We make gas valves for catering ranges, grills and water boilers. Each valve needs a flame-failure unit: a screw-in magnet valve that lets a cook push the knob, light the burner and let go, then keeps the gas on only while a thermocouple is hot. If the flame dies it must shut by itself and stay shut until someone resets it. Fitters replace it whole with an ordinary spanner, and spares are posted singly.

Gas arrives on the unit's side of the valve seat. We have turning, milling, pressing, moulding and assembly shops, and regular suppliers of castings, forgings, sintered and headed parts, springs, rubber, wire, plating and heat treatment.

| Item | Target or limit |
|---|---|
| Volume | 100,000 a year |
| Works cost | €3.00 at most |
| Mass | 35 g at most |
| Valve body | M24 x 1, 7 mm deep, in a flat face; then a 20 mm bore |
| Outside that face | 12 mm at most |
| Valve seat | round edge, 13 mm across, 45.5 to 47 mm inside the face, up to 2° out of square |
| Lift at the middle | 1.5 mm or more |
| Closing force | 1.0 N or more |
| Push rod | on the axis, reaches to 44 mm from the face, up to 100 N |
| Thermocouple nut | M10 x 1, 3 N m |
| Thermocouple tip | radius 1.5 to 3.5 mm, lands 9 to 11 mm inside the unit |
| Thermocouple, hot | 20 mV, 20 milliohms |
| Holds from | 200 mA at most |
| Lets go at | 50 mA or more |
| Gas | natural gas and LPG, 65 mbar |
| Surroundings | up to 150 °C |
| Life | 40,000 starts |
| Standard | EN 125 |

---

**What twenty millivolts can do**

The thermocouple gives 20 mV behind 20 milliohms. With a winding of similar resistance, that is about 0.5 A. A magnet that lifts the disc itself would pull across at least 1.5 mm at each of two poles. Even for 1 N on 21.7 mm² of pole it needs 0.34 T, or about 800 ampere-turns. We have fewer than ten. So the cook's hand brings an armature onto the poles and the magnet only holds it. This also makes the unit safe: a warm thermocouple cannot turn the gas on.

**Reaching a seat that varies**

The washer's free face stands 48 mm from the flange, 1 mm beyond the farthest seat. The armature travels 4.5 mm, and held open the washer stands at about 43.6 mm. The nearest seat, at 45.5 mm, still gets 1.9 mm of lift.

The spring is stainless, 0.55 mm wire, 10.2 mm across, with 4.5 working coils and 19 mm free. Its rate is 0.2 N/mm. On the farthest seat it is 12.9 mm long and pushes with 6.1 x 0.198 = 1.2 N. On the poles it is 9.5 mm long and pushes with 1.9 N, which is what the magnet must hold. Shear stress there is 8FD/πd³ = 280 MPa, or about 300 MPa with the wire's curvature, modest for 40,000 starts in wire with a tensile strength of about 2,000 MPa.

**Two microns of gap**

Holding 1.9 N on 21.7 mm² takes 0.47 T. A 0.05 mm shim at each pole, the usual cure for sticking, would need 37 ampere-turns, or about 2 A here. Instead the armature carries 2 microns of hard chrome and both faces are lapped. With 0.3 microns for flatness, two gaps of 2.3 microns take 1.7 ampere-turns. I allow 0.9 more for the iron, so 2.6 in all.

Such small losses need soft nickel iron. The core is sintered FN-5000 and the armature 48% nickel strip, both annealed in hydrogen. The core is pressed in one piece, a round base with two half-round legs, so there is no joint in the flux path. Pressing asks for no undercut and few levels, and the core has two. Both poles are ground together.

**A winding that matches the thermocouple**

Nine turns of 0.6 mm varnished wire sit on each leg, and about 17.5 turns' worth of wire passes through the slot. The 331 mm of wire has 0.0172 x 0.331 / 0.283 = 0.020 ohm, equal to the thermocouple. Wire of 0.4 mm would allow some 27 turns but at about 69 milliohms. It would give 6 ampere-turns from a hot thermocouple, against 8.7. The 2.2 mm slot holds both windings with 0.9 mm between them. Varnish is enough insulation at 20 mV, so there is no bobbin to pay for.

**A disc that finds its own seat**

A disc fixed to the stem could tilt only by the guide's play: 0.2 mm in 7.5 mm, or 1.5°. The seat may be 2° out. So the stem ends in a 2.9 mm ball, and a thin lip on the disc is closed round it, giving 5° each way. At the other end the stem's hollow tail is flared loosely in the armature, which can then lie flat on both poles.

The disc is 17 mm across. That covers the seat by 2 mm all round and leaves 87 mm² for gas in the 20 mm bore, more than the 78 mm² under the disc at 1.9 mm lift. A button holds the rubber washer and stands 1.55 mm proud of it. The rod needs it: with the armature on the poles the washer's face is at 43.35 mm, beyond the rod's 44 mm reach, while the button's tip is at 44.9 mm.

The rod's 100 N runs through ball, stem, armature and core into the plug. The stem's 2 mm neck sees 32 MPa.

**The plug: cost, mass and earth**

Brass would solder easily and make a good earth. But the plug has about 6.7 cm³, which is 57 g in brass and 18 g in aluminium. Mass and the €3.00 both choose aluminium 6061-T6. The price of that choice is that the coil's earth end must be welded on ultrasonically.

The plug is turned from bar at both ends and its hexagon milled. A formed blank would waste less metal but adds a set-up. The 22 mm hexagon has corners of 25.4 mm, inside the 26 mm flange. Only 10 mm stands outside the valve.

**Current in, gas kept in**

The tip meets a 90° cone in a silver-plated brass contact, 8.5 mm down. Glass-filled PPS, moulded round its knurled shank, keeps it off the plug. The nut's 3 N m gives about 3 / (0.2 x 0.010) = 1,500 N. The ring of PPS squeezed directly between contact and plug, 4.5 to 6.5 mm across, sees 87 MPa.

A bought 2 x 1.5 mm FKM O-ring seals between shank and plug, squeezed 20%. The coil's live end is soldered into a blind bore, 4 mm deep, in the contact's tail. In a bore running right through, solder alone would hold the gas, and if it cracked or melted, gas would escape into the kitchen. Here 3 mm of solid brass holds the gas and the solder only carries current. The flange seals on the valve body metal to metal. Nitrile is ruled out for both rubber parts by 150 °C.

**One cover for several jobs**

A drawn metal can would need a separate stem bush and a crimp. A moulding in heat-stabilised PA66 guides the stem, stops the armature, carries the spring and snaps onto the plug. It is not a gas seal.

**Order of assembly**

1. Push the contact and insulator in through the socket and stake them.
2. Press in the O-ring from the other end, drop a slug of solder into the contact's bore, then seat and stake the core.
3. Slip the coil over the legs, heat the contact through the socket, press the live end home as the solder melts, and weld the earth end.
4. Flare the stem in the armature and pass it through the cover from inside.
5. Add the spring, close the disc's lip round the ball and stretch on the washer.
6. Clean the poles, snap the cover on, and test every unit for currents, resistance, force and leakage.

**Check against the brief**

- Volume: the processes suit 100,000 a year.
- Works cost: not costed; pieces, plating and assembly must be priced against the €3.00 before release. The aluminium plug, the single cover and the missing bobbin serve it.
- Mass: met, 30 g.
- Valve body: met. The thread ends 6.5 mm inside the face, and the widest piece beyond it is the 17 mm disc.
- Outside the face: met, 10 mm.
- Seat positions and squareness: met, with 5° of tilt.
- Lift: met, 1.9 mm at the nearest seat.
- Closing force: met by calculation, 1.2 N at the farthest seat.
- Push rod: reach met. At 100 N the ball will bed slightly into its aluminium seat; to be tested.
- Nut: thread met; creep of the PPS at 150 °C to be tested.
- Tip: met, landing 9.6 to 10.4 mm inside.
- Thermocouple: met by calculation, joints not counted. With the coil at 150 °C (30 milliohms) it still gives 0.40 A.
- Holding and release: estimated at 150 mA and 57 to 69 mA; to be tested.
- Gas tightness, 150 °C, life and EN 125: to be tested.

Weak spots remain. Each 0.3 microns more at the poles adds about 13 mA to both currents, so dirt matters. Chrome only 0.2 microns thinner would bring the lower release estimate to about 48 mA, a miss, so a thicker coat and its tolerance must be settled before release. The flange's sealing land is at most 0.8 mm wide, and any chamfer on the valve's thread narrows it; we must ask the buyer for that chamfer, and widen the flange if too little is left. The solder joint in the contact's blind bore has still to be tried out and costed. The cover's barbs are sloped so that they strip from the mould, so a hard pull takes the cover off; in the valve, the spring presses it on. In the post only the barbs hold it, so their pull-off force has still to be worked out, and a spare's box must keep loads off the disc.

design.py (build123d, millimetres) builds the pieces and their assembly, and ends with product, the parts list, where each made piece names the folder of its shop programs. Its other words: bodies: what moves as one, the first standing still; joins: how the copies of a body hold; joints: a tree, each at 0 in the pose drawn; stops: copies that meet at the end of a range; springs: their two ends; order: each copy with the way it comes from, and how far; show: about six seconds of the product at work; stands: false if it is held, hung or bolted down; mounted: what a wall, door or bench holds; set: formed after fitting; part_of: the larger machine; yearly: how many are made in a year; spec: the ratings, loads, sizes and flows of such a product.

FILE: design.py
"""Thermocouple magnet unit of a gas flame-failure valve. Every piece is built along Z, which points from the hexagon to the valve disc."""

from math import asin, atan2, cos, hypot, radians, sin, tan

from build123d import *


# Plug; heights from the end face of the hexagon
HEX_AF, HEX_H, END_FACE_D, HEX_CONE = 22, 6, 21, 30  # the cone chamfers the corners and runs the flats out into the flange
FLANGE_D, FLANGE_Z = 26, 10  # seals on the valve body
THREAD_D, PITCH, THREAD_Z = 24, 1, 16.5  # M24 x 1 into the valve body
RELIEF_D, RELIEF_W = 22.6, 1.5
SOCKET_D, SOCKET_MOUTH_D = 10, 10.6  # M10 x 1 for the thermocouple nut
SOCKET_THREAD, SOCKET_DEPTH = 10, 11.5
SEAT_D, SEAT_Z = 8, 13  # takes the insulator's flange and the nut's force
SEAL_BORE_D, SEAL_LEAD, SEAL_LEAD_ANGLE = 4.5, 1.5, 20  # the O-ring enters from the core's recess, through a mouth of 5.6
SHOULDER_D, SHOULDER_Z, SHOULDER_LEAD = 13, 22, 1  # carries the cover
GROOVE_DEPTH, SNAP_H, SNAP_ANGLE = 0.4, 1.8, 35  # the groove's sloping flank draws the cover down on the plug
RECESS_D, RECESS_Z = 9.5, 18  # seat of the core
LUG_W, CORE_LUG, INSULATOR_LUG = 1.8, 0.6, 0.35  # width and reach of the staked lugs
EDGE = 0.2

# Contact, insulator and O-ring
INSULATOR_FLANGE, INSULATOR_SPIGOT = 1, 1.5
INSULATOR_PLAY = 0.1  # in the plug
CONTACT_D, CONTACT_HEAD, SHANK_D, SHANK_L = 6.5, 3.5, 2.1, 6
HOLLOW_D, HOLLOW_DEPTH = 5, 1.5  # 90 degree seat for thermocouple tips of R1.5 to R3.5
WELL_D, WELL_DEPTH = 2, 1  # clears the thermocouple's tip
SOLDER_D, SOLDER_DEPTH, FUNNEL_D = 0.9, 4, 1.3  # blind bore for the coil's live end; the solid brass below it holds the gas
ORING_D, ORING_CORD = 2, 1.5  # squeezed 20%

# Magnet
CORE_D, CORE_BASE, CORE_HOLE_D = 9.3, 3, 1.5
POCKET_D, POCKET_DEPTH, POCKET_DRAFT = 3.2, 0.8, 35  # keeps the core clear of the live contact
SLOT_W, LEG_R, LEG_BACK_R, LEG_ARC = 2.2, 1.2, 5.4, 60
POLE_LAND, POLE_LEAD, POLE_LEAD_ANGLE = 0.15, 0.3, 30  # the chamfer keeps the poles' ground edges off the wire's varnish
COIL_Z = 22.4  # of the first turn
WIRE_D, COIL_PITCH, COIL_TURNS = 0.6, 0.7, 9  # close wound; turns on each leg
COIL_PLAY = 0.05  # from the copper; half of it is varnish, so the winding sits on the legs
LEAD_R, EARTH_L = 1.2, 1  # the earth end runs on past the back of its leg
ARMATURE_D, ARMATURE_T, ARMATURE_HOLE_D, COUNTERSINK_D = 9.5, 1.5, 2.1, 3.7
CHROME_UM = 2  # on the armature: the non-magnetic gap that makes it let go
STROKE = 4.5

# Cover; heights from its rim
COVER_D, COVER_H, COVER_R, BOSS_D, BOSS_H = 15, 24.5, 1.2, 8.8, 3
WALL, DRAFT, BOSS_DRAFT = 1, 0.5, 2
GUIDE_D, GUIDE_Z = 3.2, 20  # its inner end stops the armature
BARB, BARB_ARC, BARBS = 0.32, 25, 3  # the wall flattens between them and stretches by only 2%

# Stem
STEM_D, NECK_D, NECK_L = 3, 2, 3.8  # the neck ends NECK_L from the middle of the ball
BALL_D = 2.9  # passes through the guide
TAIL_D, TAIL_L, TAIL_BORE_D, TAIL_SOLID = 2, 1.5, 1.3, 0.6  # only the hollow end flares; the solid root keeps its size and length
RIVET_D, RIVET_PLAY = 2.6, 0.15  # the armature can rock, and the flare stays below its face

# Valve disc and washer
LENGTH = 48  # from the flange's seat to the washer's sealing face
DISC_D, DISC_T, WASHER_T = 17, 0.8, 1.5
HUB_D, HUB_H, SPIGOT_D, SPIGOT_H = 10.5, 0.8, 8.8, 1
LIP_ROOT_D, LIP_T, LIP_L, LIP_ANGLE = 5, 0.5, 0.8, 30  # closed round the ball
BALL_DEPTH, LIP_START = 2.4, 0.4  # the ball's middle from the disc's back face, and the lip's bend from there
BALL_SEAT_D, DRILL_POINT = 3, 118
BUTTON_D, BUTTON_H, BUTTON_LEAD = 7.2, 1.8, 1
BUTTON_NECK_D, BUTTON_NECK_H, WASHER_HOLE_D = 5.5, 1.25, 5  # the washer is squeezed 17% and stretched 10%, so no gas passes behind it
TILT = 5  # of the disc on the ball

# Spring
SPRING_D, SPRING_WIRE, SPRING_COILS = 10.2, 0.55, 4.5
SPRING_FREE = 19  # 0.2 N/mm: 1 N fully out, 1.9 N on the poles

# Places along the axis
INSULATOR_Z = SEAT_Z - INSULATOR_FLANGE
CONTACT_Z = INSULATOR_Z - CONTACT_HEAD
LIVE_Z = CONTACT_Z + CONTACT_HEAD + SHANK_L - SOLDER_DEPTH + WIRE_D / 2  # the coil's live end, just off the floor of its bore
ORING_Z = SEAT_Z + INSULATOR_SPIGOT + ORING_CORD / 2
STOP_Z = THREAD_Z + GUIDE_Z
ARMATURE_Z = STOP_Z - ARMATURE_T
POLE_Z = ARMATURE_Z - STROKE
DISC_Z = FLANGE_Z + LENGTH - WASHER_T - DISC_T
TIP_Z = DISC_Z + DISC_T + BUTTON_NECK_H + BUTTON_H
BALL_Z = DISC_Z - BALL_DEPTH
STEM_L = BALL_Z - STOP_Z - RIVET_PLAY  # from the shoulder to the middle of the ball
SEAT_TIP = BALL_D / 2 / sin(radians(DRILL_POINT / 2)) - BALL_DEPTH  # the ball bears in the drill's cone
SPRING_Z = THREAD_Z + COVER_H
SPRING_L = DISC_Z - HUB_H - SPRING_Z

# Middles of a leg's corners and of its back
LEG_X, LEG_Y = SLOT_W / 2 + LEG_R, (LEG_BACK_R - LEG_R) * sin(radians(LEG_ARC / 2))
LEG_BACK_X = LEG_X - (LEG_BACK_R - LEG_R) * cos(radians(LEG_ARC / 2))

UP = (Align.CENTER, Align.CENTER, Align.MIN)


def cone_z(r):
    """Height of the cone in which the hexagon's flats end, at radius r."""
    return HEX_H + (r - HEX_AF / 2) * tan(radians(HEX_CONE))


def make_plug(staked=True):
    flange_r, thread_r, shoulder_r = FLANGE_D / 2, THREAD_D / 2, SHOULDER_D / 2
    end_chamfer = (FLANGE_D - END_FACE_D) / 2 * tan(radians(HEX_CONE))
    run_out, mouth = (THREAD_D - RELIEF_D) / 2, (SOCKET_MOUTH_D - SOCKET_D) / 2
    groove_r, flank = shoulder_r - GROOVE_DEPTH, GROOVE_DEPTH / tan(radians(SNAP_ANGLE))
    with BuildPart() as plug:
        with BuildSketch():  # hexagon
            RegularPolygon(HEX_AF / 2, 6, major_radius=False)
        extrude(amount=FLANGE_Z)
        with BuildSketch(Plane.XZ):  # its chamfer
            Polygon((END_FACE_D / 2, 0), (flange_r, 0), (flange_r, end_chamfer), align=None)
        revolve(axis=Axis.Z, mode=Mode.SUBTRACT)
        with BuildSketch(Plane.XZ):  # flange, relief, thread, snap groove and shoulder
            Polygon((0, HEX_H), (HEX_AF / 2, HEX_H), (flange_r, cone_z(flange_r)), (flange_r, FLANGE_Z - EDGE), (flange_r - EDGE, FLANGE_Z),
                    (RELIEF_D / 2, FLANGE_Z), (RELIEF_D / 2, FLANGE_Z + RELIEF_W), (thread_r, FLANGE_Z + RELIEF_W + run_out),
                    (thread_r, THREAD_Z - run_out), (RELIEF_D / 2, THREAD_Z),
                    (groove_r, THREAD_Z), (groove_r, THREAD_Z + SNAP_H - flank), (shoulder_r, THREAD_Z + SNAP_H),
                    (shoulder_r, SHOULDER_Z - SHOULDER_LEAD), (shoulder_r - BARB, SHOULDER_Z), (0, SHOULDER_Z), align=None)
        revolve(axis=Axis.Z)
        with BuildSketch(Plane.XZ):  # socket, insulator's seat, seal bore and recess
            Polygon((0, 0), (SOCKET_MOUTH_D / 2, 0), (SOCKET_D / 2, mouth), (SOCKET_D / 2, SOCKET_THREAD),
                    ((SOCKET_D - PITCH) / 2, SOCKET_THREAD), ((SOCKET_D - PITCH) / 2, SOCKET_DEPTH), (SEAT_D / 2, SOCKET_DEPTH), (SEAT_D / 2, SEAT_Z),
                    (SEAL_BORE_D / 2, SEAT_Z), (SEAL_BORE_D / 2, RECESS_Z - SEAL_LEAD), (SEAL_BORE_D / 2 + SEAL_LEAD * tan(radians(SEAL_LEAD_ANGLE)), RECESS_Z),
                    (RECESS_D / 2, RECESS_Z), (RECESS_D / 2, SHOULDER_Z), (0, SHOULDER_Z), align=None)
        revolve(axis=Axis.Z, mode=Mode.SUBTRACT)
        if staked:
            for bore_d, reach, face_z, held_z in ((RECESS_D, CORE_LUG, SHOULDER_Z, RECESS_Z + CORE_BASE), (SEAT_D, INSULATOR_LUG, SOCKET_DEPTH, INSULATOR_Z)):
                with BuildSketch(Plane.XY.offset(face_z)):  # two dents of the staking punch
                    Circle(bore_d / 2 + reach)
                    Rectangle(LUG_W, SHOULDER_D, mode=Mode.INTERSECT)
                extrude(amount=(held_z - face_z) / 2, mode=Mode.SUBTRACT)
                with BuildSketch(Plane.XY.offset(held_z)):  # the lugs that it pushes over the core or the insulator
                    Circle(bore_d / 2)
                    Circle(bore_d / 2 - reach, mode=Mode.SUBTRACT)
                    Rectangle(LUG_W, SHOULDER_D, mode=Mode.INTERSECT)
                extrude(amount=(face_z - held_z) / 2)
    return plug.part


def make_insulator():
    """Moulded round the contact's shank."""
    with BuildPart() as insulator:
        Cylinder((SEAT_D - INSULATOR_PLAY) / 2, INSULATOR_FLANGE, align=UP)
        Cylinder((SEAL_BORE_D - INSULATOR_PLAY) / 2, INSULATOR_FLANGE + INSULATOR_SPIGOT, align=UP)
        chamfer(insulator.edges().sort_by(Axis.Z)[-1], EDGE)
        Hole(SHANK_D / 2)
    return insulator.part


def contact_outline():
    """Radius and height round the headed contact, from the floor of its well to its tail."""
    floor, end = HOLLOW_DEPTH + WELL_DEPTH, CONTACT_HEAD + SHANK_L
    return [(0, floor), (WELL_D / 2, floor), (WELL_D / 2, HOLLOW_DEPTH), (HOLLOW_D / 2, 0), (CONTACT_D / 2 - EDGE, 0), (CONTACT_D / 2, EDGE),
            (CONTACT_D / 2, CONTACT_HEAD), (SHANK_D / 2, CONTACT_HEAD), (SHANK_D / 2, end - 2 * EDGE), (SHANK_D / 2 - EDGE, end), (0, end)]


def make_contact():
    with BuildPart() as contact:
        with BuildSketch(Plane.XZ):
            Polygon(*contact_outline(), align=None)
        revolve(axis=Axis.Z)
        with Locations((0, 0, CONTACT_HEAD + SHANK_L)):
            CounterSinkHole(SOLDER_D / 2, FUNNEL_D / 2, depth=SOLDER_DEPTH, counter_sink_angle=90)
    return contact.part


def make_oring():
    with BuildPart() as oring:
        Torus((ORING_D + ORING_CORD) / 2, ORING_CORD / 2)
    return oring.part


def make_core(stock=0):
    """stock: left on the poles for grinding."""
    lead_z = POLE_Z - RECESS_Z - POLE_LEAD
    with BuildPart() as core:
        Cylinder(CORE_D / 2, CORE_BASE, align=UP)
        with BuildSketch(Plane.XY.offset(CORE_BASE)) as legs:  # two half-round legs
            with Locations((LEG_BACK_X, 0)):
                Circle(LEG_BACK_R - LEG_R)
            split(bisect_by=Plane.YZ.offset(LEG_X))
            offset(amount=LEG_R)
            mirror(about=Plane.YZ)
        extrude(amount=lead_z - CORE_BASE)
        with BuildSketch(Plane.XY.offset(lead_z)):  # chamfered poles
            add(legs.sketch_local)
            offset(amount=-POLE_LAND)
        extrude(amount=POLE_LEAD + stock, taper=POLE_LEAD_ANGLE)
        with BuildSketch():
            Circle(POCKET_D / 2)
        extrude(amount=POCKET_DEPTH, taper=POCKET_DRAFT, mode=Mode.SUBTRACT)
        Hole(CORE_HOLE_D / 2)
    return core.part


def coil_path():
    """Corners of the wire and the bend radius at each: out of the contact, up one leg, across the slot, down the other and onto the plug's shoulder."""
    off, half = WIRE_D / 2 + COIL_PLAY, radians(LEG_ARC / 2)
    tight, wide = LEG_R + off, LEG_BACK_R + off
    flat, apex = LEG_X - tight, LEG_BACK_X + wide / cos(half)
    end = (apex - flat) / tan(half)
    slant = atan2(LEG_X, LEG_Y) - asin(tight / hypot(LEG_X, LEG_Y))  # of the wire that runs through the middle of the slot
    cross = apex / (tan(slant) + tan(half))
    up = []
    for k in range(COIL_TURNS):
        z = COIL_Z + k * COIL_PITCH
        first = (flat, -end) if k else (cross * tan(slant), -cross)
        last = (flat, end) if k < COIL_TURNS - 1 else (cross * tan(slant), cross)
        up += [((*first, z), tight), ((apex, 0, z + COIL_PITCH / 2), wide), ((*last, z + COIL_PITCH), tight)]
    down = [((-x, -y, z), r) for (x, y, z), r in up[:3:-1]]
    live = [((0, 0, LIVE_Z), 0), ((0, 0, COIL_Z), LEAD_R)]
    earth_z = SHOULDER_Z + WIRE_D / 2
    earth = [((-flat, end, earth_z), tight), ((-flat, -end, earth_z), tight), ((-apex - EARTH_L * sin(half), EARTH_L * cos(half), earth_z), 0)]
    return zip(*live, *up, *down, *earth)


def make_coil():
    """Varnished wire, bare at both ends: 20 milliohms, 2.6 ampere-turns at 150 mA, one pole north and one south. Its origin is the plug's."""
    corners, radii = coil_path()
    with BuildPart() as coil:
        with BuildLine():
            FilletPolyline(*corners, radius=radii[1:-1])
        with BuildSketch(Plane(corners[0])):
            Circle(WIRE_D / 2)
        sweep()
    return coil.part


def make_cover():
    bore_r, roof, boss_roof = SHOULDER_D / 2, COVER_H - WALL, COVER_H + BOSS_H - WALL
    ramp = BARB / tan(radians(SNAP_ANGLE))
    with BuildPart() as cover:
        with BuildSketch():  # cup
            Circle(COVER_D / 2)
        extrude(amount=COVER_H, taper=DRAFT)
        fillet(cover.edges().sort_by(Axis.Z)[-1], COVER_R)
        with BuildSketch(Plane.XY.offset(COVER_H)):  # boss that centres the spring
            Circle(BOSS_D / 2)
        extrude(amount=BOSS_H, taper=BOSS_DRAFT)
        fillet(cover.edges().sort_by(Axis.Z)[-1], WALL / 2)
        fillet(cover.edges().filter_by_position(Axis.Z, COVER_H - 0.01, COVER_H + 0.01).sort_by(SortBy.RADIUS)[0], WALL / 4)
        with BuildSketch(Plane.XZ):  # room, hollow of the boss and guide
            Polygon((0, 0), (bore_r, 0), (bore_r, SNAP_H), (bore_r - (roof - SNAP_H) * tan(radians(DRAFT)), roof), (BOSS_D / 2 - WALL, roof),
                    (BOSS_D / 2 - WALL - BOSS_H * tan(radians(BOSS_DRAFT)), boss_roof), (GUIDE_D / 2 + WALL, boss_roof),
                    (GUIDE_D / 2 + WALL - (boss_roof - GUIDE_Z) * tan(radians(BOSS_DRAFT)), GUIDE_Z), (0, GUIDE_Z), align=None)
        revolve(axis=Axis.Z, mode=Mode.SUBTRACT)
        for z in (roof, boss_roof):
            fillet(cover.edges().filter_by_position(Axis.Z, z - 0.01, z + 0.01), WALL / 3)
        Hole(GUIDE_D / 2)
        for k in range(BARBS):  # ramped on both sides, to go over the shoulder and to strip off the mould's core
            with BuildSketch(Plane.XZ.rotated((0, 0, 360 * k / BARBS - BARB_ARC / 2))):
                Polygon((bore_r, 0), (bore_r, SNAP_H), (bore_r - BARB, SNAP_H - ramp), (bore_r - BARB, 2 * ramp), align=None)
            revolve(axis=Axis.Z, revolution_arc=BARB_ARC)
    return cover.part


def make_armature():
    """Chrome and lapping leave 2.3 microns at each pole: it holds the spring from about 150 mA (0.47 T) and lets go at about 60 mA."""
    with BuildPart() as armature:
        Cylinder(ARMATURE_D / 2, ARMATURE_T, align=UP)
        with Locations(Plane.XY.reverse()):
            CounterSinkHole(ARMATURE_HOLE_D / 2, COUNTERSINK_D / 2, counter_sink_angle=90)
    return armature.part


def stem_tail(riveted):
    """Radius and height round the stem's hollow tail, from the floor of its bore; it is flared at 45 degrees."""
    bore_r, tail_r, rivet_r = TAIL_BORE_D / 2, TAIL_D / 2, RIVET_D / 2
    bend = (COUNTERSINK_D - TAIL_D) / 2 - ARMATURE_T - RIVET_PLAY
    wall, rim = tail_r - bore_r, bend - (rivet_r - tail_r)
    lip = wall * sin(radians(45))
    flared = [(bore_r, bend - wall * tan(radians(22.5))), (rivet_r - lip, rim - lip), (rivet_r, rim), (tail_r, bend)]
    straight = [(bore_r, -TAIL_L), (tail_r, -TAIL_L)]
    return [(0, -TAIL_SOLID), (bore_r, -TAIL_SOLID), *(flared if riveted else straight), (tail_r, 0)]


def make_stem(riveted=True):
    neck = STEM_L - NECK_L
    with BuildPart() as stem:
        with BuildSketch(Plane.XZ):
            Polygon(*stem_tail(riveted), (STEM_D / 2, 0), (STEM_D / 2, neck - (STEM_D - NECK_D) / 2), (NECK_D / 2, neck),
                    (NECK_D / 2, STEM_L), (0, STEM_L), align=None)
        revolve(axis=Axis.Z)
        with Locations((0, 0, STEM_L)):
            Sphere(BALL_D / 2)
    return stem.part


def make_disc(crimped=True):
    """The origin is the middle of its back face."""
    seat_r, hub, front = BALL_SEAT_D / 2, HUB_H + SPIGOT_H, DISC_T + BUTTON_NECK_H
    bend, closed = -BALL_DEPTH - LIP_START, radians(LIP_ANGLE if crimped else 0)
    mouth_r, mouth_z = seat_r - LIP_L * sin(closed), bend - LIP_L * cos(closed)
    with BuildPart() as disc:
        with BuildSketch(Plane.XZ):  # ball seat, lip, hub, plate and button
            Polygon((0, SEAT_TIP), (seat_r, SEAT_TIP - seat_r / tan(radians(DRILL_POINT / 2))), (seat_r, bend), (mouth_r, mouth_z),
                    (mouth_r + LIP_T * cos(closed), mouth_z - LIP_T * sin(closed)), (seat_r + LIP_T, bend), (LIP_ROOT_D / 2, -hub),
                    (SPIGOT_D / 2 - EDGE, -hub), (SPIGOT_D / 2, EDGE - hub), (SPIGOT_D / 2, -HUB_H), (HUB_D / 2, -HUB_H), (HUB_D / 2, 0),
                    (DISC_D / 2, 0), (DISC_D / 2, DISC_T), (BUTTON_NECK_D / 2, DISC_T), (BUTTON_NECK_D / 2, front), (BUTTON_D / 2, front),
                    (BUTTON_D / 2, front + BUTTON_H - BUTTON_LEAD), (BUTTON_D / 2 - BUTTON_LEAD, front + BUTTON_H), (0, front + BUTTON_H), align=None)
        revolve(axis=Axis.Z)
    return disc.part


def make_washer():
    with BuildPart() as washer:
        Cylinder(DISC_D / 2, WASHER_T, align=UP)
        Hole(WASHER_HOLE_D / 2)
    return washer.part


def make_spring():
    with BuildPart() as spring:
        Cylinder(SPRING_D / 2, SPRING_L, align=UP)
        Hole(SPRING_D / 2 - SPRING_WIRE)
    return spring.part


def place(z):
    return Location((0, z, FLANGE_D / 2), (-90, 0, 0))


def point(z):
    return [0, z, FLANGE_D / 2]


if __name__ == "__main__":
    assembly = Compound(children=[
        place(0) * make_plug(),  # Plug-1
        place(INSULATOR_Z) * make_insulator(),  # Insulator-1
        place(CONTACT_Z) * make_contact(),  # Contact-1
        place(ORING_Z) * make_oring(),  # O-ring-1
        place(RECESS_Z) * make_core(),  # Core-1
        place(0) * make_coil(),  # Coil-1
        place(THREAD_Z) * make_cover(),  # Cover-1
        place(ARMATURE_Z) * make_armature(),  # Armature-1
        place(STOP_Z + RIVET_PLAY) * make_stem(),  # Stem-1
        place(SPRING_Z) * Rot(Z=180) * make_spring(),  # Spring-1
        place(DISC_Z) * make_disc(),  # Valve disc-1
        place(DISC_Z + DISC_T) * make_washer(),  # Sealing washer-1
    ])

FRONT, BACK = [0, -1, 0], [0, 1, 0]
product = {
    "name": "Thermocouple magnet unit M24 x 1",
    "yearly": 100000,
    "pieces": {
        "Plug": {"folder": "plug", "material": "aluminium 6061-T6", "finish": "aluminium", "set": True},
        "Insulator": {"folder": "insulator", "material": "PPS-GF40", "finish": "brown plastic"},
        "Contact": {"folder": "contact", "material": "brass C260", "finish": "silver"},
        "O-ring": {"bought": f"ORING {ORING_D}x{ORING_CORD}", "material": "rubber FKM"},
        "Core": {"folder": "core", "material": "sintered steel", "finish": "steel",
                 "grade": "nickel iron MPIF FN-5000, hydrogen annealed, Hc 25 A/m at most"},
        "Coil": {"folder": "coil", "material": "copper", "finish": "copper"},
        "Cover": {"folder": "cover", "material": "PA6", "finish": "translucent #aaa692 plastic", "grade": "PA66, heat-stabilised, natural"},
        "Armature": {"folder": "armature", "material": "stainless steel 430", "finish": "chrome",
                     "grade": "nickel iron FeNi48 (ASTM A753 type 2), hydrogen annealed, Hc 6 A/m at most"},
        "Stem": {"folder": "stem", "material": "stainless steel 304", "finish": "stainless steel", "set": True},
        "Spring": {"folder": "spring", "material": "stainless spring steel 301", "finish": "stainless steel"},
        "Valve disc": {"folder": "valve_disc", "material": "aluminium 6061-T4", "finish": "aluminium", "set": True},
        "Sealing washer": {"folder": "sealing_washer", "material": "rubber FKM", "finish": "#9a9896 rubber"},
    },
    "bodies": {"magnet": ["Plug-1"], "plunger": ["Stem-1", "Armature-1"], "disc": ["Valve disc-1", "Sealing washer-1"]},
    "joins": [
        ["Plug-1", "Insulator-1", "stake"],
        ["Insulator-1", "Contact-1", "overmould"],  # keyed by a knurl, which is drawn plain
        ["Plug-1", "Core-1", "stake"],
        ["Coil-1", "Contact-1", "solder"],  # a tin-silver preform, melted in the blind bore, which is drawn empty
        ["Coil-1", "Plug-1", "weld"],  # ultrasonic, on the shoulder's face; it flattens the bare end, which is drawn round
        ["Cover-1", "Plug-1", "snap"],
        ["Stem-1", "Armature-1", "stake"],
        ["Sealing washer-1", "Valve disc-1", "snap"],  # stretched over the button
    ],
    "joints": [
        {"name": "stroke", "type": "slide", "on": "magnet", "moves": "plunger", "at": point(STOP_Z), "axis": FRONT, "range": [0, STROKE]},
        # The disc's crimped lip keeps the ball, and meets the neck at full tilt.
        {"name": "swivel", "type": "ball", "on": "plunger", "moves": "disc", "at": point(BALL_Z), "axis": BACK, "range": [-TILT, TILT]},
    ],
    "stops": [
        {"joint": "stroke", "at": 0, "between": ["Armature-1", "Cover-1"]},  # in the valve, the washer meets its seat first
        {"joint": "stroke", "at": STROKE, "between": ["Armature-1", "Core-1"]},
    ],
    "springs": [{"copy": "Spring-1", "from": ["magnet", point(SPRING_Z)], "to": ["disc", point(SPRING_Z + SPRING_L)]}],

    "order": [
        {"put": ["Plug-1"]},
        {"group": "terminal", "steps": [
            {"put": ["Contact-1"]},
            {"put": ["Insulator-1"], "from": BACK, "travel": 8}]},
        {"put": ["@terminal"], "from": FRONT, "travel": 22},
        {"put": ["O-ring-1"], "from": BACK, "travel": 10},
        {"put": ["Core-1"], "from": BACK, "travel": 8},
        {"put": ["Coil-1"], "from": BACK, "travel": 28},
        {"group": "plunger", "steps": [
            {"put": ["Stem-1"]},
            {"put": ["Armature-1"], "from": FRONT, "travel": 4}]},
        {"group": "head", "steps": [
            {"put": ["Cover-1"]},
            {"put": ["@plunger"], "from": FRONT, "travel": 40},
            {"put": ["Spring-1"], "from": BACK, "travel": 18},
            {"put": ["Valve disc-1"], "from": BACK, "travel": 6},
            {"put": ["Sealing washer-1"], "from": BACK, "travel": 6}]},
        {"put": ["@head"], "from": BACK, "travel": 24},
    ],
    "show": [
        {"move": {"stroke": STROKE}, "seconds": 1.5},  # the knob sets the armature on the poles
        {"move": {"stroke": STROKE}, "seconds": 1.5},  # the flame's current holds it
        {"move": {"stroke": 0}, "seconds": 0.3},  # the flame is out
        {"move": {"swivel.tilt": TILT}, "seconds": 0.8},  # the disc finds its seat
        {"move": {"swivel.tilt": -TILT}, "seconds": 1},
        {"move": {"swivel.tilt": 0}, "seconds": 0.8},
    ],
    "stands": False,
    "mounted": ["Plug-1"],
    "part_of": "gas flame-failure valve",
    "spec": {
        "size": [FLANGE_D, TIP_Z, FLANGE_D],
        "grams": 30,
        "volts": 0.03,
        "mates": [["Plug-1", f"M{THREAD_D}x{PITCH}"], ["Plug-1", f"M{SOCKET_D}x{PITCH}"]],
        "work": [{"drive": "stroke", "by": "finger", "out": "stroke", "travel": STROKE}],  # through the valve's knob and push rod
        "loads": [{"on": "Valve disc-1", "newtons": 100, "way": FRONT, "at": point(TIP_Z)},  # a hand's full force on the knob
                  {"on": "Contact-1", "newtons": 1500, "way": BACK, "at": point(CONTACT_Z)}],  # the thermocouple's nut at 3 N m
    },
}
